**Product:** AC servo motor with holding brake and position feedback, for machine builders

**Who and why**
- Our customers build machine tools and handling machines. They bolt the motor to a feed axis and run it from their own drive cabinet.
- They need a motor that drops onto a standard mount and holds the axis when power is off.

**Ratings**
- 9.98 Nm continuous at 4000 rpm, from 320 V and 8.14 A; 30 Nm peak
- Holds its rated torque without power
- Cogging below 2% of rated torque
- Shaft loads: 660 N radial at the middle of the shaft end, 130 N pushing inward; 15,000 h bearing life at full speed

**Must fit**
- Flange 100 mm square, spigot 95 j6 × 3 mm, four 9 mm holes on a 115 mm circle, M8 screws put in from the motor's side
- Plain shaft end 19 k6 × 40 mm, with an M6 centre hole
- M23 cable plugs: power with 8 contacts, signal with 17, both entering from the drive end
- Drive inputs: sine-cosine feedback, 1024 periods a turn, with commutation tracks; winding overheat sensor; 24 V brake supply

**Limits**
- 430 mm behind the flange face, 120 mm wide, 130 mm above the shaft's axis
- 14 kg

**Environment and service**
- Up to 40 °C, no forced air, coolant splash: IP65 with plugs fitted
- Protective earth through the power plug, and a second earth point outside
- A damaged connector can be replaced without realigning the feedback

**Volume and maker**
- 4,000 a year
- We have machining, winding, assembly and test. Suppliers cover sheet metal, forgings, sand, gravity and die castings, plastics, rubber, extrusions, stampings, boards, heat treatment and coatings.

# The design

## What the ratings ask

4000 rpm is 419 rad/s, so the shaft gives 9.98 × 419 = 4.2 kW. With eight poles the current runs at 267 Hz.

The radial load acts 20 mm ahead of the flange face. With bearing centres at 19 and 295 mm behind it, the front bearing carries 660 × 315/276 = 753 N, or about 770 N with its share of the rotor's weight.

The flange fixes the section at 100 mm square. Torque must therefore come from length.

## Choices that set the layout

| Choice | Taken | Weighed against it | Why that loses |
|---|---|---|---|
| Active length | 168 mm | 130 mm | Same torque needs 29% more current: 9.3 A/mm² instead of 7.2, with no fan |
| Winding | 24 slots, coils spanning three | 12 coils, each round one tooth | Winding factor 0.866 against 1: 15% more current for the same turns and flux |
| Frame | Extruded tube between two cast ends | One deep casting | Over 233 mm, even 1° of draft adds 4 mm a side |
| Brake | Behind the rear bearing | Between front bearing and winding | The rotor would have to come out to reach it |
| Connectors | Removable box with a plug-in board | Receptacles wired straight to the motor | A new connector means cutting into winding and encoder leads |

From the flange back come front bearing, winding, rear bearing, brake and encoder. The box sits over the brake, where leads can rise clear of the rotor.

## Torque from a 52 mm bore

The stator bore is 52 mm and the rotor 51 mm over its bandage, which leaves 0.5 mm of air. Rated torque needs a gap shear of 9.98/(2π × 0.026² × 0.168) = 14 kPa.

Each phase has four coils of 19 turns. At an estimated 2 mWb a pole, still to be tested, it generates 4.44 × 267 × 76 × 0.002 × 0.956 = 172 V. Torque is then 3 × 172 × 8.14/419 = 10.0 Nm, before iron loss and friction. The supply gives 185 V a phase, so voltage is tight too.

The factor 0.956 is the price of low cogging. The magnets sit in six rings, each turned 2.5° from the last, which spreads them evenly over one 15° slot pitch. Six key notches in one rotor sheet set these steps. The core's flux is steady, so its sheets are plain 2 mm steel.

At 4000 rpm a 10.5 g magnet pulls with 0.0105 × 0.0233 × 419² = 43 N. Ribs place the magnets; epoxy and a 0.5 mm glass bandage hold them.

## Holding the stator while hot

The housing is shrunk onto the stack with a mean interference of 0.18 mm. This grip keeps the stack from turning, and the contact also carries heat outward. Aluminium outgrows steel here by 0.001 mm/K, so 0.06 mm is left at 140 °C, when the thermistors trip.

Tolerances spread the cold interference from 0.11 to 0.25 mm. If the housing itself reached 140 °C, the loosest pair would lose 0.12 mm and let go. It runs cooler than the winding, and by estimate a few microns remain. The tightest stresses the housing to about 0.25/90 × 69,000 = 190 MPa, above the 170 MPa or so that the alloy guarantees. The stack's ±0.05 mm makes most of this spread and must be narrowed before release; both ends then need testing. A stack that slips can tear its leads and drop a hanging axis, so a 4 mm steel pin runs through the housing into the lowest of its notches. If the grip fails at peak torque, the pin takes 30/0.044 = 680 N, or 54 MPa of shear. The wall then bears about 190 MPa at the bore's edge, so a stack fitted loose on purpose must be tested at 30 Nm. Retaining compound holds the pin and seals its hole. The hole cuts the wall where that is thinnest, so the tightest fit must be tested with the hole in it.

## Shaft, bearings and brake

A 6204 locates the shaft at the front. A steel retainer clamps its outer ring, drawn forward by three M4 screws from the front recess. A 6203 slides at the rear under a 100 N wave spring. The spring opposes the inward push, so the front bearing's life is (12,700/770)³ million turns, or 18,700 h.

Two sections of the shaft are about equally loaded: the 19 mm circlip groove ahead of the front bearing and the 19.6 mm relief under its rear edge. In the groove bending is about 31 MPa, and peak torque adds 22 MPa of shear. The relief bends at 34 MPa. Even with a notch factor of 4 that is 136 MPa, against the 300 MPa or more that 42CrMo4 endures in rotating bending, so the shaft bears its loads.

The bought brake holds 10 Nm. The encoder's hub is clamped by a central screw, so it can be turned to the magnets' zero. The warm frame outgrows the shaft by about 0.3 mm; the encoder's spring coupling allows 0.8 mm.

## Pieces, materials and processes

| Pieces | Material | Process at 4,000 motors a year | What it asks of the shape |
|---|---|---|---|
| Housing | 6063-T6 | Extruded, sawn, bored, drilled, tapped | One section throughout |
| Front shield, rear housing | A380 | Die-cast with four slides, turned | Side pockets with draft, stock on seats |
| Encoder carrier, box base, box lid | A380 | Die-cast; carrier turned, base milled | Draft, cored holes |
| Rear cap | PA6-GF30 | Injection-moulded | Even walls, draft |
| Stator sheets (480), rotor sheets (84) | M270-35A, DC01 | Progressive die | Pilots and notches punched in strip |
| Slot liners, wedges, phase papers | PET | Cut from creased or flat film | Constant thickness |
| Shaft | 42CrMo4 | Turned, hardened under the seal, ground | Reliefs at ground shoulders |
| Balance plates | Brass C360 | Turned | Round, from hollow bar |
| Bearing retainer | S235 | Laser-cut, bored, tapped, plated | Flat blank |
| Gaskets | Silicone sponge | Steel-rule die | Flat outline |
| Connection board | FR4 | Etched, soldered | Two copper layers |

Bearings, brake, encoder, magnets, receptacles, seals and connectors are bought.

## Keeping coolant out

A fluororubber lip seal runs on the 20 mm shaft at 4.2 m/s. O-rings seal the three turned registers, the receptacles and the seven screws that pass the main seals. Sponge gaskets under box, lid and cap are squeezed from 2 to 1.3 mm, where hard stops meet.

## Leads and earth

The receptacles stand side by side, 38 mm apart. The box's joint slopes 28°: the front wall stays high enough to carry them, while the low rear leaves the board open to the hand.

The board passes phases, brake, thermistors and encoder to latching sockets. All motor leads rise through a window under the box. Earth runs from the power receptacle to a lug in the base, then through bare milled faces and four serrated washers to the frame. An M4 earth screw stands outside on the rear housing.

## Assembly and service

1. Wind and impregnate the stator; heat the housing to 180 °C, insert the stack with a notch at the pin's hole, and pin it once cool.
2. Build and balance the rotor, and clamp its front bearing in the shield.
3. Guide the rotor in, then fit rear housing, brake, carrier and encoder.
4. Fit the box and plug in the board.
5. Lift the brake, align the rotor with direct current, zero and clamp the encoder; close cap and lid.

To change a connector, the leads are unplugged, the board is lifted off the two base screws that it covers, and the box comes off. The encoder stays clamped.

## Check against the brief

- **Continuous rating:** missed by calculation. Winding and housing temperatures at 40 °C without a fan have to be worked out from copper and iron losses, then tested. The 10.0 Nm leaves nothing for losses, and copper gives off an estimated 155 W hot. The stator's sheet is 0.35 mm thick, because 0.5 mm would have (0.5/0.35)² = 2 times the eddy-current loss at 267 Hz. The stator still needs a slightly longer stack, whose length has to be worked out against the 185 V a phase, including the drop in the winding's resistance and inductance.
- **Peak 30 Nm:** to be tested. It needs about 24 A; the receptacle takes 30 A.
- **Holding:** missed. The brake is rated 10 Nm against 9.98 Nm, so there is no margin; holding when hot is to be tested. Hanging axes must be sized below it. The motor needs a stronger brake, whose guaranteed torque when hot and worn leaves a margin over 9.98 Nm. Its size has to be worked out together with the rear housing round it; it may take some of the 45 mm still free in length.
- **Cogging:** to be tested.
- **Bearing life:** met for fatigue by calculation, 18,700 h against 15,000 h. Grease life isn't shown; it has to be worked out at full speed and the bearings' running temperature. If the axial load pulls outward, fatigue life falls to about 13,000 h.
- **Flange, shaft end and plugs:** met: 100 mm square, spigot 95 j6 × 3 mm, four 9 mm holes on 115 mm; 19 k6 × 40 mm with M6; M23 with 8 and 17 contacts, facing the drive end. Only 27.3 mm is free between flange and corner-screw heads, so a hexagon M8 × 20 goes in straight but a socket-head one must be tilted.
- **Drive inputs:** met: 1024 sine-cosine periods with commutation tracks, a thermistor in each phase, 24 V brake.
- **Size:** met: 385 of 430 mm behind the flange with screw heads, 108 of 120 mm wide, 115 of 130 mm above the axis.
- **Mass:** met by estimate as drawn, 12.2 of 14 kg; the stronger brake and longer stack have to be added.
- **IP65 at 40 °C:** to be tested. The cap's seal is only 1.8 mm wide inside its screws; if it leaks, the carrier's screw bosses must be widened. The silicone sponge must also be tested in coolant.
- **Earth points:** provided; path resistance is to be tested on every motor.
- **Connector replacement:** met.
- **Volume:** the processes suit 4,000 a year; not costed.

The model that follows still lacks the stronger brake, the longer stack and the stack's closer tolerance. I am holding back its release for all three.

design.py (build123d, millimetres) builds the pieces and their assembly, and ends with product, the parts list, where each made piece names the folder of its shop programs. Its other words: bodies: what moves as one, the first standing still; joins: how the copies of a body hold; joints: a tree, each at 0 in the pose drawn; cables: drawn only; order: each copy with the way it comes from, and how far; show: about six seconds of the product at work; stands: false if it is held, hung or bolted down; mounted: what a wall, door or bench holds; in_place: wound, tied or threaded where it sits; carries: the load of its use; yearly: how many are made in a year; spec: the ratings, loads, sizes and flows of such a product; drives: what moves each axis; tools: tool points with their payload; tolerances: datums, sizes and fits that matter, by piece. Part 1 of 3:

FILE: design.py
"""AC servo motor, frame 100: 9.98 Nm, 8.14 A, 4000 rpm, 320 V, with holding brake and sine-cosine encoder.

Stations are millimetres behind the flange face. Pieces on the motor's axis are built with z along it and y up.
"""
import functools
import math

from build123d import *


# ---- Section and stations
SIDE, BEVEL = 100, 8
HALF = SIDE / 2
FRONT_L, HOUSING_L, REAR_L, CARRIER_L, CAP_T = 45, 233, 86, 14, 3.5
REAR_AT = FRONT_L + HOUSING_L
CARRIER_AT = REAR_AT + REAR_L
STOCK, DRAFT, LEAD_IN, SLIP = 0.5, 2, 0.5, 0.04  # machining stock, die draft in degrees, chamfers, play of a register
CLEAR = {2.5: 2.9, 3: 3.4, 4: 4.5, 5: 5.5}  # ISO 273 clearance holes
PITCH = {2.5: 0.45, 3: 0.5, 4: 0.7, 5: 0.8, 6: 1}
LEAD_DEEP = 11  # of the cored holes that drills follow
GASKET_T, SQUEEZE = 2, 0.7  # closed-cell sponge, squeezed until cast or moulded stops meet
GASKET_GAP = GASKET_T - SQUEEZE
CAP_AT = CARRIER_AT + CARRIER_L + GASKET_GAP
REGISTER_L, CORD, GROOVE_W, GROOVE_DEEP, GROOVE_AT = 7, 2, 2.8, 1.5, 2  # registers and their O-rings
SCREW_CORD, SCREW_SEAL_DEEP, RETAINER_SEAL_D, CARRIER_SEAL_D = 1, 0.8, 6.3, 7  # O-rings round the screws that pass the main seals
DOWEL_D, DOWEL_L, DOWEL_OUT, DOWEL_PLAY = 3, 8, 2.5, 0.2  # ISO 2338 pins that clock rear housing and encoder carrier
HOUSING_DOWEL, CARRIER_DOWEL = (35, -35), (0, 41)
DOWEL_SEAT_DEEP, DOWEL_HOLE_DEEP = DOWEL_L - DOWEL_OUT + 1, DOWEL_OUT + 0.3

# ---- Front shield; flange to IEC 60072, spigot 95 j6 and four holes on a 115 circle
FLANGE_T, FLANGE_R, BOLT_CIRCLE, BOLT_D, SPIGOT_D, SPIGOT_H = 8, 8, 115, 9, 95, 3
FRONT_PLATE_T, FRONT_ARM, FRONT_BARREL_R, FRONT_CONE_AT, FRONT_FLOOR_R = 6, 25.5, 45, 24, 47
FRONT_GROOVES = [(0, 5.6), (6.9, 4.2), (13, 4), (19, 4)]  # middle and width
FRONT_GROOVE_END = 3.5
RECESS_R, RECESS_DEEP, PLATEAU_R, PLATEAU_AT, BOSS_R, BOSS_AT, SHAFT_HOLE_D = 44.5, 18, 33, 8, 20.5, 2.5, 21
BULGE_R, BULGE_AT, EJECTOR_R, EJECTOR_D, EJECTOR_AT = 41, 5, 42, 6, 5
SEAT_CUTTER_D, BOLT_SEAT_D, SCREW_SEAT_D = 50, 18, 14  # spot faces: under the M8 bolts' washers to DIN 974-1, and under the corner screws
FRONT_ROOM_R, FRONT_WEB_T, FRONT_HUB_R, FRONT_CORING_R = 41.5, 3.5, 26.5, 30
HUB_CIRCLE, HUB_SCREW_TURN, HUB_BOSS_R = 58, 30, 4.5  # retainer and brake screws
HEAD_SEAT_D, HEAD_SEAT_DEEP = 8.5, 0.3  # spot faces under the retainer screws' heads, cut with the seats of their O-rings
HEAD_SEAT_AT = PLATEAU_AT + HEAD_SEAT_DEEP

# ---- Bearings and seal
FRONT_BEARING, FRONT_BEARING_AT = (20, 47, 14, 28.6), 12  # 6204: bore, outside, width, over the inner ring
REAR_BEARING, REAR_BEARING_AT = (17, 40, 12, 24.4), 289  # 6203
FLOAT = 0.02  # the rear bearing slides in a G7 seat
SEAL_D, SEAL_W, SEAL_AT, RING_RELIEF_D = 30, 5, 5, 40  # DIN 3760 A 20 x 30 x 5
RETAINER_D, RETAINER_T, CLAMP_GAP = 68, 8, 0.2
RETAINER_SEAT, RETAINER_PRESS = 2.5, 0.02  # its recess grips the bearing's outer ring
TAB_W, TAB_R, GUIDE_T, GUIDE_R, GUIDE_END = 8, 39.5, 4.4, 36.5, 48  # its tab runs between two ribs of the shield, which lead it to its screws
RETAINER_AT = FRONT_BEARING_AT + FRONT_BEARING[2]
SPRING_D, SPRING_BORE, SPRING_T, SPRING_H, SPRING_WAVES = 39, 33, 0.5, 3, 3
FRONT_CLIP, REAR_CLIP = (19, 1.2, 24), (14.3, 1, 18.6)  # DIN 471 20 and 15: groove, thickness, outside

# ---- Housing
RIB_PITCH, RIB_COUNT, RIB_DEEP = 1, 37, 0.35
FLUTES, FLUTE_W, FLUTE_DEEP = (20.2, 24), 1.8, 1.2
T_SLOT_AT, T_SLOT_W, T_SLOT_LIP, T_SLOT_ROOM, T_SLOT_STEP, T_SLOT_DEEP = 33, 6.5, 2, 8.6, 6, 9  # channels near the corners
RAW_BORE_D, FRONT_REGISTER_D, REAR_REGISTER_D, FRONT_REGISTER_DEEP, CORNER_TAP_DEEP = 87, 91, 89, 14, 19

# ---- Stator: 24 slots, 12 coils in two tiers
STATOR_D, STATOR_BORE, STACK_AT, STACK_L, SHEET_T = 90, 52, 78, 168, 0.35
SHRINK = 0.18  # the housing outgrows the stack by 0.001 a kelvin: at 140 C, 0.06 of grip is left
SHEETS, PACKS = round(STACK_L / SHEET_T), 12
SLOTS, SLOT_AT, SLOT_R, SLOT_FROM, SLOT_MOUTH = 24, 36, 3, 27, 2
SLOT_TURN = 360 / SLOTS
NOTCHES, NOTCH_W, NOTCH_DEEP = 4, 4.2, 1.5
STATOR_PIN_D, STATOR_PIN_L, STATOR_PIN_FROM, STATOR_PIN_PRESS = 4, 6, 43.6, 0.02  # through the housing into the lowest notch; from: radius of its inner end
LINER_T, LINER_OVER, WEDGE_LAP = 0.35, 3, 3  # each wedge is a U whose legs lie inside the liner
LINING = SLIP + LINER_T  # from the slot's wall to the copper
COIL_SPAN = 3
PAPER_R, PAPER_T, PAPER_FROM, PAPER_END, TONGUE_ARC, PAPER_SEAM = 39, 0.25, 0.5, 20.5, 37, 1  # phase paper between the tiers; arcs in degrees
OUTER_TIER, INNER_TIER = (PAPER_R + PAPER_T, 43, 4, 15), (31, PAPER_R, 17, 24)  # end turns: radii, and distances from the stack
TAPE_T = 0.5  # two layers round each winding head, toward the housing
PTC_D, PTC_L, PTC_R = 3, 6, 35

# ---- Rotor: 8 poles in six rings, stepped by one slot in all
POLES, RINGS, CORE_D, CORE_BORE, MAGNET_T, MAGNET_ARC, BANDAGE_T = 8, 6, 43, 30, 3.5, 36, 0.5
MAGNET_GAP = 0.7  # keeps a magnet off the next ring's ribs when the strip (EN 10140 class A) runs thin
CORE_KEY_W, CORE_KEY_H, CORE_KEY_DEEP = 5, 3, 1.7  # DIN 6880 flat key steel
CORE_RIB_W, CORE_RIB_H = 3.2, 1  # between the magnets
RING_L, SKEW = STACK_L / RINGS, SLOT_TURN / RINGS
RING_POLES = (0, 3, 4, 7, 2, 1)  # whole poles that each ring is turned by; in this order the empty notches offset the key's weight
RING_TURNS = [(k - (RINGS - 1) / 2) * SKEW + poles * 360 / POLES for k, poles in enumerate(RING_POLES)]  # each ring takes the key in another notch, one step on
CORE_SHEET_T = 2
CORE_SHEETS = round(STACK_L / CORE_SHEET_T)
PLATE_D, PLATE_BORE, PLATE_T, PLATE_PRESS, CORE_PLAY = 49, 26, 6, 0.05, 0.02

# ---- Rear housing
REAR_PLATE_T, REAR_END_T, REAR_ARM, REAR_FIN_TOP, END_FLATS, END_D = 4.5, 6, 25, 47.5, 90, 103
REAR_PLATE_BLEND, BARREL_BLEND = 4, 1.5
REAR_FIN_PITCH, REAR_FIN_T, REAR_FINS, FINNED_SIDES = 8, 2, 7, (0, 180, 270)
REAR_BARREL_R, REAR_WAIST_R, REAR_CONE = 46.5, 40, (24, 42)
END_BOSS_AT, END_BOSS_R, END_BOSS_FROM = 31, 6, 69
EARTH_AT, EARTH_Y, EARTH_PAD_END, EARTH_PAD_SUNK = 28, 20, 33, 3.5
PAD_TOP = 53.5
REAR_ROOM_R, BRAKE_ROOM_R, REAR_HUB_R, REAR_HUB_AT, WEB_T, BRAKE_BOSS_AT = 40.5, 36.5, 24.5, 8, 4, 13
ROOM_FLARE = 2  # keeps the register's tip over 3 from the end turns
WEB_AT = REAR_BEARING_AT + REAR_BEARING[2] + SPRING_H - REAR_AT
WINDOW_W, WINDOW_L, WINDOW_FLOOR, WINDOW_NECK, WINDOW_REACH = 42, 54, 29, 28, 69  # cable window
PAD_MID = (REAR_PLATE_T + REAR_L - REAR_END_T) / 2
PAD_SCREWS = (39, 65)  # across and along
REAR_CORING = [(19.5, 38.3, 6.5, 14), (10.5, 40.5, 4.5, 6), (26, 35.5, 4.5, 4)]  # under the pad, from the rear face: x, y, diameter, depth
FRONT_CORING = (19, 45.8, 4.5, 5)  # and from the joint face
CARRIER_REGISTER_D, SPOT_D = 74, 11

# ---- Brake and encoder
BRAKE_D, BRAKE_L, BRAKE_SPIGOT_D, BRAKE_BORE, BRAKE_SEAT, BRAKE_SHAFT_D, BRAKE_HUB_L = 68, 30, 32, 27, 25.5, 15, 18
BRAKE_AT = REAR_AT + WEB_AT + WEB_T
KEY_W, KEY_L, KEY_DEEP = 5, 16, 3  # DIN 6885 A 5 x 5 x 16
CUP_DEEP, CUP_R, CUP_HOLE_D, CUP_NOTCH_W, CUP_NOTCH_FROM, CUP_NOTCH_L, WALL = 18, 33, 26, 20, 22, 9, 3
EAR_PAD_H, EAR_SPOT_D = 1.5, 8  # the coupling stands on two spot-faced pads, free of the floor: the warm frame outgrows the shaft by 0.3
ENCODER_AT = CARRIER_AT - CUP_DEEP + EAR_PAD_H
PRY_AT, PRY_W, PRY_REACH, PRY_DEEP = 18, 8, 3, 1.5  # notches for a lever in the carrier's joint face, above and below
ENCODER_D, ENCODER_L, ENCODER_SHAFT_D, ENCODER_SHAFT_L, ENCODER_HUB_D, ENCODER_HUB_L = 44, 28, 10, 17, 15, 21
ENCODER_EARS, EAR_T, LEAF_R, LEAF_W, LEAF_ROOM, OUTLET_Y, OUTLET_AT = 56, 0.3, 21, 3.5, 2, 25.5, 11
CAP_SCREWS, CAP_BOSS_R, CAP_LOBE_R, CAP_LIP = (32, 82), 3.7, 5.2, 3.5

# ---- Shaft; drive end to DIN 748, 19 k6 x 40 with a DIN 332-D M6 hole
SHAFT_END_D, SHAFT_END_L, SHAFT_TAP_DEEP, TAIL_TAP_DEEP = 19, 40, 18, 12
RELIEF_W, RELIEF_DEEP = 1.5, 0.2
SHAFT_STEPS = [  # diameter, where it ends, ground or not
    (SHAFT_END_D + 0.01, 0, True),
    (FRONT_BEARING[0] + 0.01, RETAINER_AT, True),
    (PLATE_BORE - 0.4, STACK_AT - PLATE_T - 2, False),
    (PLATE_BORE + PLATE_PRESS, STACK_AT, True),
    (CORE_BORE - CORE_PLAY, STACK_AT + STACK_L, True),
    (PLATE_BORE + PLATE_PRESS, STACK_AT + STACK_L + PLATE_T + 2, True),
    (22, REAR_BEARING_AT, False),
    (REAR_BEARING[0] + 0.01, BRAKE_AT, True),
    (BRAKE_SHAFT_D - 0.02, ENCODER_AT, True),
    (ENCODER_SHAFT_D - 0.02, ENCODER_AT + ENCODER_SHAFT_L, True),
]
SHAFT_TAIL = SHAFT_STEPS[-1][1]
CLIP_GROOVES = [(FRONT_CLIP[0], FRONT_BEARING_AT - FRONT_CLIP[1] - 0.1, FRONT_CLIP[1] + 0.1),
                (REAR_CLIP[0], BRAKE_AT + BRAKE_HUB_L, REAR_CLIP[1] + 0.1)]  # diameter, from, width

# ---- Terminal box, about the middle of its underside
BOX_AT, BOX_L, BOX_W, BOX_H, BOX_R, BOX_DRAFT = 317, 94, 102, 60, 5, 1.2
BOX_Z = PAD_TOP + GASKET_GAP
SPLIT_Z, SPLIT_TILT, RIM_L, RIM_W, RIM_R, BASE_RIM_T, LID_RIM_T = 29, 28, 115, 108, 8, 3, 4.5
BOX_WALL, BOX_FRONT_WALL, LID_BEVEL_H, LID_BEVEL_W, LID_EDGE_R = 2.5, 7.5, 12, 6.5, 2.5
LID_RIM_BLEND, BASE_RIM_BLEND = 2, 1.2
LID_SCREW_U, LID_SCREW_Y, LID_RECESS_R, LID_TAP_DEEP = 2.5, 49, 5.8, 11
SCOOP_L, SCOOP_Y, LID_BOSS_L, LID_BOSS_Z = 24, 46, 16, 12
COLLAR_H, LID_LUGS, LID_LUG_L, LID_LUG_H, LID_STOP_L = 3.5, (56, 93), 14, 3.5, 8.4  # what locates and stops base and lid
LID_LUG_T, END_LUGS, END_LUG_L = 2.2, (-42.7, 48.2), 8  # two more lugs meet the front and rear walls
COLLAR = (WINDOW_L - 0.8, WINDOW_W - 0.8, 3)  # length, width, corners
PAD_OPENING, PAD_PLAY = (PAD_SCREWS[1] + 4.2, PAD_SCREWS[0] + 4.2, 2.1), 0.2  # the pad gasket lies round the land, outside the screws
BOX_SPOT_D, BASE_SEAT = 10, WALL - 0.3  # bare seats for the earth lug and the base screws' serrated washers
RECEPTACLE_Z, POWER_Y, SIGNAL_Y, RECEPTACLE_HOLE_D, RECEPTACLE_SCREWS = 36, 25, -13, 20, 19.8
RECEPTACLE_FLANGE, RECEPTACLE_FLANGE_T, POWER_L, SIGNAL_L, RECEPTACLE_TAIL = 26, 3, 28, 25, 9  # M23 x 1
FLANGE_CORD, RECEPTACLE_TAP_DEEP = 1.5, 3.7  # an O-ring under each receptacle, and blind holes outside it
SEAT_X = -BOX_L / 2 + 0.7
POWER_PINS = [(0, -1), (5.6, -4), (0, -6.8), (-5.6, -4)]  # earth, W, U, V
CONTROL_PINS = [(5.8, 2), (2.3, 5.6), (-2.3, 5.6), (-5.8, 2)]  # brake and thermistor
SIGNAL_PIN_RINGS = [(6.6, 11), (3.3, 5), (0, 1)]
POWER_KEY_W, POWER_KEY_TURN = 2.4, 45  # coding key in the power insert
POST_H, POST_R, BOX_EARTH, BOX_EARTH_H = 9, 3.5, (29, 30), 10

# ---- Connection board, about its middle
BOARD_L, BOARD_W, BOARD_R, BOARD_T, BOARD_X, BOARD_HOLES = 46, 76, 3, 1.6, -11, (33, 67)
PHASE_PITCH, PHASE_TAILS, PHASE_NAILS = 10, (-3.26, 1.14), (0.79, 15.73)  # Molex Mini-Fit Sr 42819
CONNECTORS = {  # pins along x and y, their pitch; the socket's size; the height with the plug in
    "Phase": ((1, 3, PHASE_PITCH), (9.2, 33.8, 16), 32),
    "Control": ((2, 2, 3), (10.2, 7.4, 9.9), 17.6),  # Molex Micro-Fit 3.0 43045-0412
    "Brake": ((1, 2, 3), (7.2, 7.4, 9.9), 17.6),  # 43045-0212
    "Thermistor": ((3, 1, 3), (12.7, 5, 9.9), 17.6),  # 43650-0315; the middle pole is empty
    "Signal": ((1, 15, 1), (4.5, 17, 4.7), 7),  # Molex Pico-Clasp 501331-1507, surface-mounted
}
PEGS = {"Control": (4.5, -2.44, 1.02), "Brake": (3, -2.44, 1.02), "Thermistor": (6, 1.96, 1.27)}  # x to each side, y, diameter
SOCKETS = {"J1": (-2, 10, "Phase"), "J2": (14, 10, "Phase"), "J3": (-16.5, -3.5, "Control"), "J4": (15, -15, "Brake"), "J5": (13.5, -24.5, "Thermistor"),
           "J6": (-12, -21, "Signal"), "J7": (-3.5, -21, "Signal")}

UP = (Align.CENTER, Align.CENTER, Align.MIN)
DOWN = (Align.CENTER, Align.CENTER, Align.MAX)
SPLIT = Plane((0, 0, SPLIT_Z), x_dir=(1, 0, 0)).rotated((0, SPLIT_TILT, 0))
LID_PLANE = SPLIT.offset(GASKET_GAP)


def tan(degrees):
    return math.tan(math.radians(degrees))


def polar(radius, degrees):
    return radius * math.cos(math.radians(degrees)), radius * math.sin(math.radians(degrees))


def circle_of(diameter, count, first):
    return [polar(diameter / 2, first + 360 * k / count) for k in range(count)]


def corners_of(width, height):
    return [(i * width / 2, j * height / 2) for i, j in ((1, 1), (-1, 1), (-1, -1), (1, -1))]


CORNER_HOLES = circle_of(BOLT_CIRCLE, 4, 45)
HUB_HOLES = circle_of(HUB_CIRCLE, 3, HUB_SCREW_TURN)
CARRIER_HOLES = corners_of(2 * END_BOSS_AT, 2 * END_BOSS_AT)
CAP_HOLES = corners_of(*CAP_SCREWS)
EAR_HOLES = circle_of(ENCODER_EARS, 2, 0)
PAD_X = REAR_AT + PAD_MID - BOX_AT
BOX_HOLES = [(PAD_X + x, y) for x, y in corners_of(*PAD_SCREWS[::-1])]
POSTS = [(BOARD_X + x, y) for x, y in corners_of(*BOARD_HOLES)]
RECEPTACLE_HOLES = [(middle + y, RECEPTACLE_Z + z) for middle in (POWER_Y, SIGNAL_Y) for y, z in corners_of(RECEPTACLE_SCREWS, RECEPTACLE_SCREWS)]
LID_HOLES = [(LID_SCREW_U, LID_SCREW_Y), (LID_SCREW_U, -LID_SCREW_Y)]


# ---- Sketches and features that several pieces share

def section(points, plane=Plane.XZ):
    """A closed outline; a third number rounds that corner."""
    with BuildSketch() as sketch:
        with BuildLine():
            Polyline([p[:2] for p in points], close=True)
        make_face()
        for x, y, radius in (p for p in points if len(p) == 3):
            fillet(sketch.vertices().sort_by_distance((x, y, 0))[0], radius)
    face = sketch.face()
    return plane * (face if face.normal_at().Z > 0 else -face)


def barrel_section(start, end, length):
    """Half a barrel that blends from one radius and z to another."""
    with BuildSketch(Plane.XZ) as sketch:
        with BuildLine():
            Polyline(end, (end[0], length), (0, length), (0, 0), (start[0], 0), start)
            Spline(start, end, tangents=[(0.5 * (end[0] - start[0]), end[1] - start[1])] * 2)
        make_face()
    return sketch.sketch


def ring(inside, outside, start, end):
    return section([(inside, start), (outside, start), (outside, end), (inside, end)])


def rounded(plane, length, width, radius, at=(0, 0)):
    with BuildSketch(plane) as sketch:
        with Locations(at):
            RectangleRounded(length, width, radius)
    return sketch.sketch


def pocket(plane, at, length, width, radius, depth, floor_radius=0.0, draft=DRAFT):
    """What a drafted core takes out, from the plane inward along its normal."""
    with BuildPart() as core:
        extrude(rounded(plane, length, width, radius, at), depth, taper=draft)
        if floor_radius:
            fillet(core.faces().sort_by(Axis(plane.origin, plane.z_dir))[-1].edges(), floor_radius)
    return core.part


def side_plane(turn, distance):
    """On one of the four sides, looking at the axis: x runs along the axis, y to the left of that side."""
    return Plane((*polar(distance, turn), 0), x_dir=(0, 0, 1), z_dir=(*polar(-1, turn), 0))


def downward(z):
    return Plane((0, 0, z), x_dir=(1, 0, 0), z_dir=(0, 0, -1))


def post(radius, height):
    """A drafted boss that stands on z = 0; radius is its top's."""
    with BuildPart() as boss:
        Cone(radius + height * tan(DRAFT), radius, height, align=UP)
    return boss.part


def cored_lead(drill, depth):
    """The tapered hole that the die leaves for a drill, down from z = 0."""
    with BuildPart() as pin:
        Cone(drill / 2 - 0.15 - depth * tan(1.5), drill / 2 - 0.15, depth, align=DOWN)
    return pin.part


def tapped(size, depth, through=False):
    """A tapped hole that goes down from z = 0; a blind one is drilled two pitches deeper and ends in the drill's point."""
    core, end = (size - PITCH[size]) / 2, depth + 2 * PITCH[size]
    tip = [(0, -depth)] if through else [(core, -depth), (core, -end), (0, -end - core * tan(31))]
    with BuildPart() as hole:
        revolve(section([(0, 1), (size / 2, 1), (size / 2, -depth), *tip]))
    return hole.part


def drilled(diameter, depth):
    """A blind hole that goes down from z = 0 and ends in the drill's point."""
    with BuildPart() as hole:
        revolve(section([(0, 1), (diameter / 2, 1), (diameter / 2, -depth), (0, -depth - diameter / 2 * tan(31))]))
    return hole.part


def bevelled_square(z, *blend):
    flat = HALF - BEVEL
    corners = [(HALF, -flat), (HALF, flat), (flat, HALF), (-flat, HALF), (-HALF, flat), (-HALF, -flat), (-flat, -HALF), (flat, -HALF)]
    return section([(*corner, *blend) for corner in corners], Plane.XY.offset(z))


def end_outline(z, inset=0.0):
    """The rear end's outline: four flats within a circle."""
    with BuildSketch(Plane.XY.offset(z)) as sketch:
        Circle(END_D / 2 - inset)
        Rectangle(END_FLATS - 2 * inset, END_FLATS - 2 * inset, mode=Mode.INTERSECT)
        fillet(sketch.vertices(), 6 - inset)
    return sketch.sketch


def register(diameter, face, way):
    """Radius and z of a turned register with its O-ring groove, from the joint face to the tip."""
    r, root = (diameter - SLIP) / 2, diameter / 2 - GROOVE_DEEP
    along = [(r, 0), (r, GROOVE_AT), (root, GROOVE_AT), (root, GROOVE_AT + GROOVE_W), (r, GROOVE_AT + GROOVE_W), (r, REGISTER_L - LEAD_IN), (r - LEAD_IN, REGISTER_L)]
    return [(radius, face + way * z) for radius, z in along]


# ---- Front shield

FRONT_HUB_END = RETAINER_AT - RETAINER_SEAT - CLAMP_GAP
BOLT_CUTTER_R, SCREW_CUTTER_R = ((BOLT_CIRCLE + SEAT_CUTTER_D - seat) / 2 for seat in (BOLT_SEAT_D, SCREW_SEAT_D))
FRONT_BORE = [(FRONT_BEARING[1] / 2 + LEAD_IN, FRONT_HUB_END), (FRONT_BEARING[1] / 2, FRONT_HUB_END - LEAD_IN), (FRONT_BEARING[1] / 2, FRONT_BEARING_AT),
              (RING_RELIEF_D / 2, FRONT_BEARING_AT), (RING_RELIEF_D / 2, SEAL_AT + SEAL_W + LEAD_IN), (SEAL_D / 2 + LEAD_IN, SEAL_AT + SEAL_W + LEAD_IN),
              (SEAL_D / 2, SEAL_AT + SEAL_W), (SEAL_D / 2, SEAL_AT), (SHAFT_HOLE_D / 2, SEAL_AT), (SHAFT_HOLE_D / 2, BOSS_AT - 1)]
SPIGOT = [(SPIGOT_D / 2, 0), (SPIGOT_D / 2, LEAD_IN - SPIGOT_H), (SPIGOT_D / 2 - LEAD_IN, -SPIGOT_H)]


@functools.cache
def cast_front_shield():
    front, back, web, plate = -SPIGOT_H - STOCK, FRONT_L + REGISTER_L + STOCK, RECESS_DEEP + FRONT_WEB_T, FRONT_L - FRONT_PLATE_T
    with BuildPart() as corner:
        add(pocket(side_plane(0, HALF + 0.1), ((FLANGE_T + plate) / 2, FRONT_ARM + HALF / 2), plate - FLANGE_T - STOCK, HALF, 2.5, HALF + 0.1 - FRONT_ARM, 1.2))
        revolve(barrel_section((FRONT_BARREL_R, FRONT_CONE_AT), (HALF, plate), FRONT_L), mode=Mode.SUBTRACT)
    with BuildPart() as grooves:
        for middle, width in FRONT_GROOVES:
            for y in {middle, -middle}:
                add(pocket(side_plane(0, HALF + 0.1), (FRONT_L / 2, y), FRONT_L - 2 * FRONT_GROOVE_END, width, 1, 9, draft=3))
        Cylinder(FRONT_FLOOR_R, FRONT_L, align=UP, mode=Mode.SUBTRACT, rotation=(0, 0, 45))
    with BuildPart() as recess:
        revolve(section([(0, front), (RECESS_R, front), (RECESS_R - 1, RECESS_DEEP, 2), (PLATEAU_R + 0.5, RECESS_DEEP, 1.5), (PLATEAU_R, PLATEAU_AT, 1),
                         (BOSS_R + 0.3, PLATEAU_AT, 0.8), (BOSS_R, BOSS_AT, 0.5), (0, BOSS_AT)]))
        for turn in range(45, 360, 90):  # the corner pockets bulge into the recess
            bulge = section([(RECESS_R + 1, BULGE_AT - 2), (BULGE_R + 0.4, BULGE_AT + 2, 4), (BULGE_R, web), (RECESS_R + 1, web)], Plane.XZ.rotated((0, 0, turn)))
            extrude(bulge, 18, both=True, mode=Mode.SUBTRACT)
        with Locations([Location((x, y, web), (180, 0, 0)) for x, y in circle_of(2 * EJECTOR_R, 3, 90)]):
            add(post(EJECTOR_D / 2, web - EJECTOR_AT), mode=Mode.SUBTRACT)
    with BuildPart() as room:
        seat, hub_end, floor = FRONT_BEARING[1] / 2 - STOCK, FRONT_HUB_END + STOCK, PLATEAU_AT + FRONT_WEB_T
        revolve(section([(0, back), (FRONT_ROOM_R, back), (FRONT_ROOM_R - 1.1, web, 2), (FRONT_CORING_R + 0.3, web, 1), (FRONT_CORING_R, floor, 1),
                         (FRONT_HUB_R + 0.5, floor, 1), (FRONT_HUB_R, hub_end), (seat + 0.25, hub_end),
                         (seat - 0.3, FRONT_BEARING_AT + STOCK, 1), (SEAL_D / 2 - 0.3, FRONT_BEARING_AT + STOCK), (SEAL_D / 2 - 0.7, SEAL_AT + STOCK, 1),
                         (SHAFT_HOLE_D / 2 - 0.4, SEAL_AT + STOCK), (SHAFT_HOLE_D / 2 - 0.7, BOSS_AT), (0, BOSS_AT)]))
        with Locations([(x, y, PLATEAU_AT) for x, y in HUB_HOLES]):
            add(post(HUB_BOSS_R, hub_end - PLATEAU_AT), mode=Mode.SUBTRACT)
        for side in (1, -1):  # the ribs that guide the retainer's tab
            add(pocket(Plane.XY.offset(web - 1), (side * (TAB_W + GUIDE_T + 0.2) / 2, -GUIDE_R - 3.5), GUIDE_T, 7, 1.5, GUIDE_END - web + 1), mode=Mode.SUBTRACT)
    with BuildPart() as shield:
        extrude(rounded(Plane.XY.offset(-STOCK), SIDE, SIDE, FLANGE_R), FLANGE_T + 4)
        extrude(bevelled_square(FLANGE_T), FRONT_L + STOCK - FLANGE_T)
        revolve(section([(0, front), (SPIGOT_D / 2 + 0.4, front), (SPIGOT_D / 2 + 0.6, 0), (FRONT_REGISTER_D / 2 + 0.7, FRONT_L), (FRONT_REGISTER_D / 2 + 0.4, back), (0, back)]))
        add([corner.part, corner.part.mirror(Plane.XZ)], mode=Mode.SUBTRACT)
        add([corner.part.rotate(Axis.Z, 180), corner.part.mirror(Plane.YZ)], mode=Mode.SUBTRACT)
        with PolarLocations(0, 4):
            add(grooves.part, mode=Mode.SUBTRACT)
        add(recess.part, mode=Mode.SUBTRACT)
        add(room.part, mode=Mode.SUBTRACT)
        with Locations([(x, y, hub_end) for x, y in HUB_HOLES]):
            add(cored_lead(CLEAR[4], LEAD_DEEP - RETAINER_SEAT), mode=Mode.SUBTRACT)
        with Locations([Location((x, y, PLATEAU_AT), (180, 0, 0)) for x, y in HUB_HOLES]):
            add(cored_lead(CLEAR[4], 5), mode=Mode.SUBTRACT)
        with Locations([Location((x, y, -STOCK), (180, 0, 0)) for x, y in CORNER_HOLES]):
            add(cored_lead(BOLT_D, FLANGE_T - 1), mode=Mode.SUBTRACT)
    return shield.part


def make_front_shield():
    tip, plate = FRONT_L + REGISTER_L, FRONT_L - FRONT_PLATE_T
    with BuildPart() as shield:
        add(cast_front_shield())
        revolve(section([(SIDE, 0), *SPIGOT, (PLATEAU_R, -SPIGOT_H), (PLATEAU_R, -9), (SIDE, -9)]), mode=Mode.SUBTRACT)
        revolve(section([(SIDE, FRONT_L), *register(FRONT_REGISTER_D, FRONT_L, 1), (PLATEAU_R, tip), (PLATEAU_R, tip + 2), (SIDE, tip + 2)]), mode=Mode.SUBTRACT)
        revolve(section([(0, tip), (PLATEAU_R + 2, tip), (PLATEAU_R + 2, FRONT_HUB_END), *FRONT_BORE, (0, BOSS_AT - 1)]), mode=Mode.SUBTRACT)
        for radius, face, way in ((BOLT_CUTTER_R, FLANGE_T, UP), (SCREW_CUTTER_R, plate, DOWN)):
            with Locations([(x, y, face) for x, y in circle_of(2 * radius, 4, 45)]):
                Cylinder(SEAT_CUTTER_D / 2, FLANGE_T, align=way, mode=Mode.SUBTRACT)
        with Locations(CORNER_HOLES):
            Cylinder(BOLT_D / 2, FLANGE_T, align=UP, mode=Mode.SUBTRACT)
            Cylinder(CLEAR[5] / 2, FRONT_L, align=UP, mode=Mode.SUBTRACT)
        with Locations([(x, y, HEAD_SEAT_AT) for x, y in HUB_HOLES]):
            Cylinder(HEAD_SEAT_D / 2, STOCK, align=DOWN, mode=Mode.SUBTRACT)
            Cylinder(CLEAR[4] / 2, FRONT_L, align=UP, mode=Mode.SUBTRACT)
            Cylinder(RETAINER_SEAL_D / 2, SCREW_SEAL_DEEP, align=UP, mode=Mode.SUBTRACT)
    return shield.part


# ---- Housing

STACK_END = STACK_AT + STACK_L - FRONT_L
HOUSING_BORE = [(FRONT_REGISTER_D / 2 + LEAD_IN, 0), (FRONT_REGISTER_D / 2, 1.5), (FRONT_REGISTER_D / 2, FRONT_REGISTER_DEEP), (STATOR_D / 2, FRONT_REGISTER_DEEP + 2),
                (STATOR_D / 2, STACK_END), (REAR_REGISTER_D / 2, STACK_END + LEAD_IN), (REAR_REGISTER_D / 2, HOUSING_L - 1.5), (REAR_REGISTER_D / 2 + LEAD_IN, HOUSING_L)]


def housing_outline():
    """The corners of the extrusion, once round."""
    def vee(middle, width, deep):
        return [(0, middle - width / 2), (deep, middle), (0, middle + width / 2)]

    def flute(middle):
        return [(0, middle - FLUTE_W / 2), (FLUTE_DEEP, middle - FLUTE_W / 4), (FLUTE_DEEP, middle + FLUTE_W / 4), (0, middle + FLUTE_W / 2)]

    def t_slot(middle):
        flank = [(0, T_SLOT_W / 2 + 0.3), (0.3, T_SLOT_W / 2), (T_SLOT_LIP, T_SLOT_W / 2), (T_SLOT_LIP, T_SLOT_ROOM / 2), (T_SLOT_STEP, T_SLOT_ROOM / 2),
                 (T_SLOT_STEP, T_SLOT_W / 2 - 0.5), (T_SLOT_DEEP - 1, T_SLOT_W / 2 - 0.5), (T_SLOT_DEEP, T_SLOT_W / 2 - 1.5)]
        return [(deep, middle - y) for deep, y in flank] + [(deep, middle + y) for deep, y in flank[::-1]]

    outer = [*flute(FLUTES[0]), *flute(FLUTES[1]), *t_slot(T_SLOT_AT), (0, HALF - BEVEL)]
    ribs = [p for k in range(RIB_COUNT) for p in vee((k - RIB_COUNT // 2) * RIB_PITCH, RIB_PITCH, RIB_DEEP)[:2]] + [(0, RIB_COUNT * RIB_PITCH / 2)]
    side = [(HALF - deep, y) for deep, y in [(deep, -y) for deep, y in outer[::-1]] + ribs + outer]
    return side + [(-y, x) for x, y in side] + [(-x, -y) for x, y in side] + [(y, -x) for x, y in side]


def make_housing():
    with BuildPart() as housing:
        extrude(section(housing_outline(), Plane.XY), HOUSING_L)
        revolve(section([(0, 0), *HOUSING_BORE, (0, HOUSING_L)]), mode=Mode.SUBTRACT)
        with Locations(CORNER_HOLES):  # screw ports, tapped M5 at both ends
            Cylinder((5 - PITCH[5]) / 2, HOUSING_L, align=UP, mode=Mode.SUBTRACT)
        with Locations([(x, y, z) for x, y in CORNER_HOLES for z in (0, HOUSING_L - CORNER_TAP_DEEP)]):
            Cylinder(5 / 2, CORNER_TAP_DEEP, align=UP, mode=Mode.SUBTRACT)
        with Locations(Location((0, 0, STACK_END - STACK_L / 2), (90, 0, 0))):  # the stator's pin, from below
            Cylinder((STATOR_PIN_D - STATOR_PIN_PRESS) / 2, SIDE, align=UP, mode=Mode.SUBTRACT)
        with Locations((*HOUSING_DOWEL, HOUSING_L)):
            add(drilled(DOWEL_D, DOWEL_SEAT_DEEP), mode=Mode.SUBTRACT)
    return housing.part


# ---- Rear housing

BRAKE_FACE = WEB_AT + WEB_T
REAR_SEAT = [(REAR_BEARING[1] / 2 + LEAD_IN, REAR_HUB_AT), (REAR_BEARING[1] / 2 + FLOAT / 2, REAR_HUB_AT + LEAD_IN), (REAR_BEARING[1] / 2 + FLOAT / 2, WEB_AT),
             (BRAKE_SPIGOT_D / 2, WEB_AT), (BRAKE_SPIGOT_D / 2, BRAKE_FACE + 1)]
CARRIER_SEAT = [(CARRIER_REGISTER_D / 2 + LEAD_IN, REAR_L), (CARRIER_REGISTER_D / 2, REAR_L - 1.5), (CARRIER_REGISTER_D / 2, REAR_L - REGISTER_L - 1), (BRAKE_ROOM_R - 1, REAR_L - REGISTER_L - 3)]
BRAKE_FACE_R = BRAKE_D / 2 + 0.4
BRAKE_TAP_DEEP, CARRIER_TAP_DEEP, PAD_TAP_DEEP, EARTH_TAP_DEEP = 11.5, 11, 7.5, 7
EARTH_FACE = REAR_FIN_TOP - 1.5


@functools.cache
def window_core():
    """The cable window: a cross between the box's four screws."""
    with BuildPart() as core:
        with BuildSketch(Plane((0, PAD_TOP + STOCK, PAD_MID), x_dir=(0, 0, 1), z_dir=(0, -1, 0))) as cross:
            Rectangle(WINDOW_L, WINDOW_W)
            Rectangle(WINDOW_REACH, WINDOW_NECK)
            fillet(cross.vertices(), 3)
        extrude(amount=PAD_TOP + STOCK - WINDOW_FLOOR, taper=DRAFT)
    return core.part


@functools.cache
def cast_rear_housing():
    front, back, end = -REGISTER_L - STOCK, REAR_L + STOCK, REAR_L - REAR_END_T
    barrel = barrel_section((REAR_BARREL_R, REAR_CONE[0]), (REAR_WAIST_R, REAR_CONE[1]), REAR_L)
    with BuildPart() as corner:
        add(pocket(side_plane(0, HALF + 0.1), (PAD_MID, REAR_ARM + HALF / 2), end - REAR_PLATE_T - STOCK, HALF, 2.5, HALF + 0.1 - REAR_ARM, 1.2))
        outward = Plane((REAR_ARM - 1, 0, 0), x_dir=(0, 1, 0), z_dir=(1, 0, 0))
        boss = pocket(outward, (END_BOSS_AT + END_BOSS_R - 9.7, END_BOSS_FROM + 10), 20, 20, END_BOSS_R + 0.4, END_BOSS_AT + END_BOSS_R - REAR_ARM + 1, END_BOSS_R - 0.5)
        add(boss, mode=Mode.SUBTRACT)
        revolve(barrel, mode=Mode.SUBTRACT)
        fillet([edge for edge in corner.edges(Select.LAST) if edge.bounding_box().size.Z > 10], BARREL_BLEND)
    fall = [(HALF + 1, REAR_PLATE_T - 0.1), (REAR_FIN_TOP, REAR_PLATE_T + 0.1), (END_FLATS / 2, end), (HALF + 1, end)]
    grooves = []
    for turn in FINNED_SIDES:
        for y in ((k + 1 - REAR_FINS / 2) * REAR_FIN_PITCH for k in range(REAR_FINS - 1)):
            start = EARTH_PAD_END if (turn, y) == (180, -EARTH_Y) else REAR_PLATE_T + 0.4
            grooves.append(pocket(side_plane(turn, REAR_FIN_TOP + 0.1), ((start + end - 0.1) / 2, y), end - 0.1 - start, REAR_FIN_PITCH - REAR_FIN_T, 1, 17))
    start, stop = REAR_PLATE_T + 0.4, 2 * EARTH_AT - EARTH_PAD_END + 1  # the earth pad is sunk in front of its screw
    grooves.append(pocket(side_plane(180, REAR_FIN_TOP + 0.1), ((start + stop) / 2, -EARTH_Y), stop - start, REAR_FIN_PITCH - REAR_FIN_T, 1, EARTH_PAD_SUNK, 0.8))
    with BuildPart() as winding_room:
        seat = REAR_BEARING[1] / 2 - STOCK
        revolve(section([(0, front), (REAR_ROOM_R + ROOM_FLARE, front), (REAR_ROOM_R, front + ROOM_FLARE), (REAR_ROOM_R - 1.2, WEB_AT, 2),
                         (REAR_HUB_R + 0.8, WEB_AT, 2), (REAR_HUB_R, REAR_HUB_AT - STOCK), (seat + 0.25, REAR_HUB_AT - STOCK),
                         (seat - 0.3, WEB_AT - STOCK, 1), (BRAKE_SPIGOT_D / 2 - 0.4, WEB_AT - STOCK), (BRAKE_SPIGOT_D / 2 - 0.7, BRAKE_FACE + STOCK), (0, BRAKE_FACE + STOCK)]))
        with PolarLocations(HUB_CIRCLE / 2, 3, HUB_SCREW_TURN):  # the brake's bosses, tied to the hub
            add(pocket(downward(BRAKE_FACE), (-2, 0), 2 * HUB_BOSS_R + 4.5, 2 * HUB_BOSS_R + 0.5, HUB_BOSS_R, BRAKE_FACE - BRAKE_BOSS_AT), mode=Mode.SUBTRACT)
    with BuildPart() as housing:
        extrude(bevelled_square(-STOCK, REAR_PLATE_BLEND), end + STOCK)
        revolve(section([(0, -1), (SIDE, -1), (SIDE, REAR_CONE[0]), (END_D / 2 - 0.5, end - 1.5), (END_D / 2 - 0.5, end), (0, end)]), mode=Mode.INTERSECT)
        for turn in (*FINNED_SIDES, 90):
            extrude(section(fall, Plane.XZ.rotated((0, 0, turn))), REAR_ARM + 3, both=True, mode=Mode.SUBTRACT)
        extrude(end_outline(end - 2), REAR_END_T + STOCK + 2)
        pad = [(WINDOW_FLOOR, REAR_PLATE_T / 2), (PAD_TOP + STOCK, REAR_PLATE_T + 0.3), (PAD_TOP + STOCK, end - 0.3), (WINDOW_FLOOR, end + 1)]
        extrude(section(pad, Plane.YZ), REAR_ARM, both=True)
        add(grooves, mode=Mode.SUBTRACT)
        revolve(barrel)
        add([corner.part, corner.part.mirror(Plane.XZ)], mode=Mode.SUBTRACT)
        add([corner.part.rotate(Axis.Z, 180), corner.part.mirror(Plane.YZ)], mode=Mode.SUBTRACT)
        revolve(section([(0, front), (REAR_REGISTER_D / 2 + 0.4, front), (REAR_REGISTER_D / 2 + 0.7, 0), (0, 0)]))
        add(winding_room.part, mode=Mode.SUBTRACT)
        revolve(section([(0, BRAKE_FACE + STOCK), (BRAKE_ROOM_R - 1.3, BRAKE_FACE + STOCK, 0.8), (BRAKE_ROOM_R + 0.1, back), (0, back)]), mode=Mode.SUBTRACT)
        add(window_core(), mode=Mode.SUBTRACT)
        with Locations([(x, y, back) for x, y in CARRIER_HOLES] + [(x, y, BRAKE_FACE + STOCK) for x, y in HUB_HOLES]):
            add(cored_lead(4 - PITCH[4], LEAD_DEEP), mode=Mode.SUBTRACT)
        with Locations([Location((x, PAD_TOP + STOCK, PAD_MID + z), (-90, 0, 0)) for x, z in corners_of(*PAD_SCREWS)]):
            add(cored_lead(4 - PITCH[4], LEAD_DEEP), mode=Mode.SUBTRACT)
        with Locations(Location((-REAR_FIN_TOP, EARTH_Y, EARTH_AT), (0, -90, 0))):
            add(cored_lead(4 - PITCH[4], 9.5), mode=Mode.SUBTRACT)
        for x, y, diameter, depth in REAR_CORING:
            with Locations((x, y, back), (-x, y, back)):
                add(cored_lead(diameter, depth), mode=Mode.SUBTRACT)
        x, y, diameter, depth = FRONT_CORING
        with Locations([Location((side * x, y, -STOCK), (180, 0, 0)) for side in (1, -1)]):
            add(cored_lead(diameter, depth), mode=Mode.SUBTRACT)
    return housing.part


def make_rear_housing():
    with BuildPart() as housing:
        add(cast_rear_housing())
        revolve(section([(SIDE, 0), *register(REAR_REGISTER_D, 0, -1), (REAR_HUB_R, -REGISTER_L), (REAR_HUB_R, -REGISTER_L - 2), (SIDE, -REGISTER_L - 2)]), mode=Mode.SUBTRACT)
        revolve(section([(0, 0), (REAR_HUB_R + 1, 0), (REAR_HUB_R + 1, REAR_HUB_AT), *REAR_SEAT, (0, BRAKE_FACE + 1)]), mode=Mode.SUBTRACT)
        revolve(section([(0, REAR_L + 2), (SIDE, REAR_L + 2), (SIDE, REAR_L), *CARRIER_SEAT, (BRAKE_FACE_R, BRAKE_FACE + 2), (BRAKE_FACE_R, BRAKE_FACE),
                         (BRAKE_SPIGOT_D / 2 + LEAD_IN, BRAKE_FACE), (BRAKE_SPIGOT_D / 2 - 0.1, BRAKE_FACE - LEAD_IN - 0.1), (0, BRAKE_FACE - LEAD_IN - 0.1)]), mode=Mode.SUBTRACT)
        with Locations((0, PAD_TOP + 1, REAR_L / 2)):
            Box(SIDE, 2, REAR_L, mode=Mode.SUBTRACT)
        with Locations([(x, y, REAR_PLATE_T) for x, y in CORNER_HOLES]):
            Cylinder(SPOT_D / 2, 4, align=UP, mode=Mode.SUBTRACT)
            Cylinder(CLEAR[5] / 2, REAR_PLATE_T, align=DOWN, mode=Mode.SUBTRACT)
        with Locations([(x, y, BRAKE_FACE) for x, y in HUB_HOLES]):
            add(tapped(4, BRAKE_TAP_DEEP), mode=Mode.SUBTRACT)
        with Locations([(x, y, REAR_L) for x, y in CARRIER_HOLES]):
            add(tapped(4, CARRIER_TAP_DEEP), mode=Mode.SUBTRACT)
            Cylinder(CARRIER_SEAL_D / 2, SCREW_SEAL_DEEP, align=DOWN, mode=Mode.SUBTRACT)
        with Locations([Location((x, PAD_TOP, PAD_MID + z), (-90, 0, 0)) for x, z in corners_of(*PAD_SCREWS)]):
            add(tapped(4, PAD_TAP_DEEP), mode=Mode.SUBTRACT)
        with Locations(Location((-EARTH_FACE, EARTH_Y, EARTH_AT), (0, -90, 0))):
            Cylinder(SPOT_D / 2 - 1, 3, align=UP, mode=Mode.SUBTRACT)
            add(tapped(4, EARTH_TAP_DEEP), mode=Mode.SUBTRACT)
        with Locations(Location((*HOUSING_DOWEL, 0), (180, 0, 0))):
            add(drilled(DOWEL_D + DOWEL_PLAY, DOWEL_HOLE_DEEP), mode=Mode.SUBTRACT)
        with Locations((*CARRIER_DOWEL, REAR_L)):
            add(drilled(DOWEL_D, DOWEL_SEAT_DEEP), mode=Mode.SUBTRACT)
    return housing.part


# ---- Encoder carrier and cap

CAP_TAP_DEEP, EAR_TAP_DEEP = 9, 6


def carrier_room(plane, inset=0.0):
    """The opening inside the carrier's wall, clear of its screw bosses."""
    with BuildSketch(plane) as sketch:
        add(end_outline(0, WALL + 0.4 + inset))
        with Locations([(x, y + math.copysign(CAP_LOBE_R, y)) for x, y in CAP_HOLES]):
            SlotOverall(4 * CAP_LOBE_R + 2 * inset, 2 * (CAP_LOBE_R + inset), rotation=90, mode=Mode.SUBTRACT)
    return sketch.sketch


def cup_room():
    with BuildPart() as room:
        revolve(section([(0, WALL + 1), (CUP_R + 0.2, WALL + 1), (CUP_R - 0.7, -CUP_DEEP, 1), (CUP_HOLE_D / 2 + 0.3, -CUP_DEEP), (CUP_HOLE_D / 2, -CUP_DEEP - WALL), (0, -CUP_DEEP - WALL)]))
        with PolarLocations(ENCODER_EARS / 2, 2):  # the coupling's pads, tied to the wall
            add(pocket(Plane.XY.offset(-CUP_DEEP), (1.5, 0), 2 * POST_R + 3, 2 * POST_R, POST_R - 0.3, EAR_PAD_H + STOCK, draft=3), mode=Mode.SUBTRACT)
    return room.part


def pry_notches():
    middle = END_FLATS / 2 - PRY_REACH + PRY_W / 2
    return [pocket(Plane.XY.offset(-STOCK), (side * PRY_AT, side * middle), PRY_W, PRY_W, 1, PRY_DEEP + STOCK, draft=5) for side in (1, -1)]


def cup_notch():
    """The encoder cable's way out of the cup."""
    return pocket(Plane.XY.offset(-CUP_DEEP - WALL), (0, CUP_NOTCH_FROM + 10), CUP_NOTCH_W, 20, 3, CUP_NOTCH_L, draft=3)


@functools.cache
def cast_carrier():
    floor, back = -CUP_DEEP - WALL, CARRIER_L + STOCK
    with BuildPart() as room:
        extrude(downward(back) * end_outline(0, WALL + 0.4), back - WALL, taper=3)
        for x, y in CAP_HOLES:
            add(pocket(Plane.XY.offset(WALL), (x, y + math.copysign(CAP_BOSS_R, y)), 2 * CAP_BOSS_R + 1.2, 4 * CAP_BOSS_R + 1.2, CAP_BOSS_R + 0.4, back - WALL, draft=3), mode=Mode.SUBTRACT)
        x, y = CARRIER_DOWEL  # a boss keeps the dowel's hole blind
        add(pocket(Plane.XY.offset(WALL), (x, y + 1.5), 2 * POST_R, 2 * POST_R + 3, POST_R - 0.3, DOWEL_OUT, draft=3), mode=Mode.SUBTRACT)
    with BuildPart() as carrier:
        extrude(end_outline(-STOCK), CARRIER_L + 2 * STOCK, taper=1.3)
        revolve(section([(0, floor), (CUP_R + 1.6, floor, 2), (CUP_R + 2.2, -REGISTER_L - STOCK), (CARRIER_REGISTER_D / 2 + 0.4, -REGISTER_L - STOCK), (CARRIER_REGISTER_D / 2 + 0.7, 0), (0, 0)]))
        with Locations([Location((x, y, -CUP_DEEP), (180, 0, 0)) for x, y in EAR_HOLES]):
            add(post(POST_R, EAR_TAP_DEEP))
        add([room.part, cup_room(), cup_notch(), *pry_notches()], mode=Mode.SUBTRACT)
    return carrier.part

def make_carrier():
    with BuildPart() as carrier:
        add(cast_carrier())
        nose = (CARRIER_REGISTER_D - SLIP) / 2 - LEAD_IN - 1
        revolve(section([(SIDE, 0), *register(CARRIER_REGISTER_D, 0, -1), (nose, -REGISTER_L - 1), (nose, -CUP_DEEP), (SIDE, -CUP_DEEP)]), mode=Mode.SUBTRACT)
        revolve(ring(0, SIDE, CARRIER_L, CARRIER_L + 2), mode=Mode.SUBTRACT)
        with Locations(CARRIER_HOLES):
            Cylinder(CLEAR[4] / 2, WALL + 1, align=UP, mode=Mode.SUBTRACT)
        with Locations([(x, y, CARRIER_L) for x, y in CAP_HOLES]):
            add(tapped(3, CAP_TAP_DEEP), mode=Mode.SUBTRACT)
        with Locations([(x, y, EAR_PAD_H - CUP_DEEP) for x, y in EAR_HOLES]):
            Cylinder(EAR_SPOT_D / 2, 2 * STOCK, align=UP, mode=Mode.SUBTRACT)
            add(tapped(3, EAR_PAD_H + EAR_TAP_DEEP, through=True), mode=Mode.SUBTRACT)
        with Locations(Location((*CARRIER_DOWEL, 0), (180, 0, 0))):
            add(drilled(DOWEL_D + DOWEL_PLAY, DOWEL_HOLE_DEEP), mode=Mode.SUBTRACT)
    return carrier.part


def make_cap():
    with BuildPart() as cap:
        extrude(end_outline(0, 0.2), CAP_T, taper=2)
        fillet(cap.faces().sort_by(Axis.Z)[-1].edges(), 1)
        extrude(carrier_room(downward(0), 0.3), CAP_LIP, taper=1.5)  # locating lip
        extrude(carrier_room(Plane.XY.offset(-CAP_LIP), 1.9), CAP_LIP, taper=1.5, mode=Mode.SUBTRACT)
        for x, y in CAP_HOLES:  # a stop beside each screw
            add(pocket(downward(0), (x, y + math.copysign(2.7, y)), CLEAR[3], 1.8, 0.5, GASKET_GAP))
        with Locations(CAP_HOLES):
            Cone(CLEAR[3] / 2, CLEAR[3] / 2 + 0.1, CAP_T, align=UP, mode=Mode.SUBTRACT)
    return cap.part


def cap_gasket_sketch():
    with BuildSketch() as sketch:
        add(end_outline(0, 0.2))
        add(carrier_room(Plane.XY), mode=Mode.SUBTRACT)
        with Locations([(x, y + math.copysign(3, y)) for x, y in CAP_HOLES]):  # the seal runs inside the screws
            SlotCenterToCenter(6, CLEAR[3] + 0.4, rotation=90, mode=Mode.SUBTRACT)
    return sketch.sketch


def make_cap_gasket():
    with BuildPart() as gasket:
        extrude(cap_gasket_sketch(), GASKET_T)
    return gasket.part


# ---- Terminal box

def box_outline(z, inset=0.0):
    """The base's wall at that height; it is widest at the top."""
    inset += (BOX_H - z) * tan(BOX_DRAFT) - 0.5
    return rounded(Plane.XY.offset(z), BOX_L - 2 * inset, BOX_W - 2 * inset, BOX_R + 0.5 - inset)


def rim_outline(plane, inset=0.0):
    return rounded(plane, RIM_L - 2 * inset, RIM_W - 2 * inset, RIM_R - inset)


def rim_opening(plane):
    """The lid's opening in the split plane, between its two screw recesses."""
    with BuildSketch(plane) as sketch:
        RectangleRounded(RIM_L - 16, RIM_W - 11, 3)
        with Locations([(u, y + math.copysign(10, y)) for u, y in LID_HOLES]):
            SlotCenterToCenter(20, 2 * LID_STOP_L, rotation=90, mode=Mode.SUBTRACT)
    return sketch.sketch


def floor_window():
    return pocket(downward(WALL), (PAD_X, 0), WINDOW_L - 5, WINDOW_W - 5, 2, WALL + COLLAR_H, draft=3)


@functools.cache
def cast_box_base():
    with BuildPart() as room:
        extrude(rounded(downward(BOX_H), BOX_L - BOX_WALL - BOX_FRONT_WALL + 1, BOX_W - 2 * BOX_WALL + 1, 4, ((BOX_FRONT_WALL - BOX_WALL) / 2, 0)),
                BOX_H - WALL, taper=BOX_DRAFT + 0.2)
        fillet(room.faces().sort_by(Axis.Z)[0].edges(), 1.2)
        for side in (1, -1):  # the wall goes round the scoops and carries the lid's screws
            add(pocket(Plane.XY, (0, side * (SCOOP_Y - BOX_WALL + 10)), SCOOP_L + 2 * WALL + 2, 20, 6, BOX_H - 10, draft=BOX_DRAFT), mode=Mode.SUBTRACT)
        with Locations(POSTS):
            add(post(POST_R, POST_H), mode=Mode.SUBTRACT)
        with Locations(BOX_EARTH):
            add(post(HUB_BOSS_R, BOX_EARTH_H + STOCK), mode=Mode.SUBTRACT)
    with BuildPart() as rim:
        loft([rim_outline(SPLIT), rim_outline(Plane(Pos(0, 0, -BASE_RIM_T) * SPLIT.location), 0.1)], ruled=True)
        fillet(rim.faces().sort_by(Axis(SPLIT.origin, SPLIT.z_dir))[0].edges(), BASE_RIM_BLEND)
    with BuildPart() as base:
        extrude(box_outline(BOX_H), -BOX_H, taper=BOX_DRAFT)
        fillet(base.faces().sort_by(Axis.Z)[0].edges(), 2)
        for side in (1, -1):  # a scoop in each side, and in it the boss of a lid screw
            add(pocket(Plane.XY.offset(-1), (0, side * (SCOOP_Y + 10)), SCOOP_L, 20, 4, BOX_H - 15, draft=BOX_DRAFT), mode=Mode.SUBTRACT)
            add(pocket(downward(SPLIT_Z + 8), (0, -side * (RIM_W / 2 - 6.5)), LID_BOSS_L + 1, 12, 5.5, SPLIT_Z + 8 - LID_BOSS_Z, 2, BOX_DRAFT))
        split(bisect_by=SPLIT, keep=Keep.BOTTOM)
        add(rim.part)
        add(room.part, mode=Mode.SUBTRACT)
        length, width, corner = PAD_OPENING  # the land: the gasket's guide and stop, and the frame's earth path
        add(pocket(downward(0), (PAD_X, 0), length - 2 * PAD_PLAY, width - 2 * PAD_PLAY, corner - PAD_PLAY, GASKET_GAP + STOCK))
        length, width, corner = COLLAR  # locates the box in the window
        add(pocket(downward(0), (PAD_X, 0), length + 2 * STOCK, width + 2 * STOCK, corner + STOCK, COLLAR_H))
        add(floor_window(), mode=Mode.SUBTRACT)
        with Locations((*BOX_EARTH, BOX_EARTH_H + STOCK)):
            add(cored_lead(4 - PITCH[4], POST_TAP_DEEP), mode=Mode.SUBTRACT)
    return base.part


POST_TAP_DEEP = 6
SEAT_SIZE = (POWER_Y - SIGNAL_Y + RECEPTACLE_FLANGE + 1, RECEPTACLE_FLANGE + 1, 3)  # the receptacles' seat: across, high, corners


def make_box_base():
    front = Plane((SEAT_X, 0, 0), x_dir=(0, 1, 0), z_dir=(1, 0, 0))
    with BuildPart() as base:
        add(cast_box_base())
        extrude(rounded(front, *SEAT_SIZE, ((POWER_Y + SIGNAL_Y) / 2, RECEPTACLE_Z)), -2, mode=Mode.SUBTRACT)
        with Locations(front):
            with Locations((POWER_Y, RECEPTACLE_Z), (SIGNAL_Y, RECEPTACLE_Z)):
                Cylinder(RECEPTACLE_HOLE_D / 2, 2 * BOX_FRONT_WALL, align=UP, mode=Mode.SUBTRACT)
            with Locations([Location((y, z, 0), (180, 0, 0)) for y, z in RECEPTACLE_HOLES]):
                add(tapped(2.5, RECEPTACLE_TAP_DEEP), mode=Mode.SUBTRACT)
        with BuildSketch(downward(-GASKET_GAP)), Locations((PAD_X, 0)):  # land and collar are milled
            Rectangle(BOX_L, BOX_W)
            RectangleRounded(*COLLAR, mode=Mode.SUBTRACT)
        extrude(amount=COLLAR_H, mode=Mode.SUBTRACT)
        with Locations([(x, y, BASE_SEAT) for x, y in BOX_HOLES]):
            Cylinder(BOX_SPOT_D / 2, 2 * STOCK, align=UP, mode=Mode.SUBTRACT)
            Cylinder(CLEAR[4] / 2, 2 * WALL, align=DOWN, mode=Mode.SUBTRACT)
        with Locations([(x, y, POST_H) for x, y in POSTS]):
            add(tapped(3, POST_TAP_DEEP), mode=Mode.SUBTRACT)
        with Locations((*BOX_EARTH, BOX_EARTH_H)):
            Cylinder(BOX_SPOT_D / 2, 2 * STOCK, align=UP, mode=Mode.SUBTRACT)
            add(tapped(4, POST_TAP_DEEP), mode=Mode.SUBTRACT)
        with Locations(SPLIT), Locations(LID_HOLES):
            add(tapped(5, LID_TAP_DEEP), mode=Mode.SUBTRACT)
    return base.part


def lid_hood(inset):
    """The hood over the split, in the lid's own axes: upright walls, a bevel all round, a flat top."""
    def level(z, narrower):
        return rounded(Plane.XY.offset(z), BOX_L + 40 - 2 * narrower, BOX_W - 2 * narrower, BOX_R + 0.5 - inset, (-20, 0))

    crease = BOX_H - LID_BEVEL_H
    with BuildPart() as hood:
        loft([level(-10, inset - 1), level(crease - inset * 0.25, inset + 0.6), level(BOX_H - inset, inset * 0.55 + 0.6 + LID_BEVEL_W)], ruled=True)
        fillet(hood.faces().sort_by(Axis.Z)[-1].edges(), LID_EDGE_R - inset / 2)
    return LID_PLANE.to_local_coords(hood.part)


def lid_pin():
    """A cored screw hole."""
    with BuildPart() as pin:
        with Locations((0, 0, -GASKET_GAP)):
            Cone(CLEAR[5] / 2 + 0.35, CLEAR[5] / 2, GASKET_GAP + LID_RIM_T, align=UP)
    return pin.part
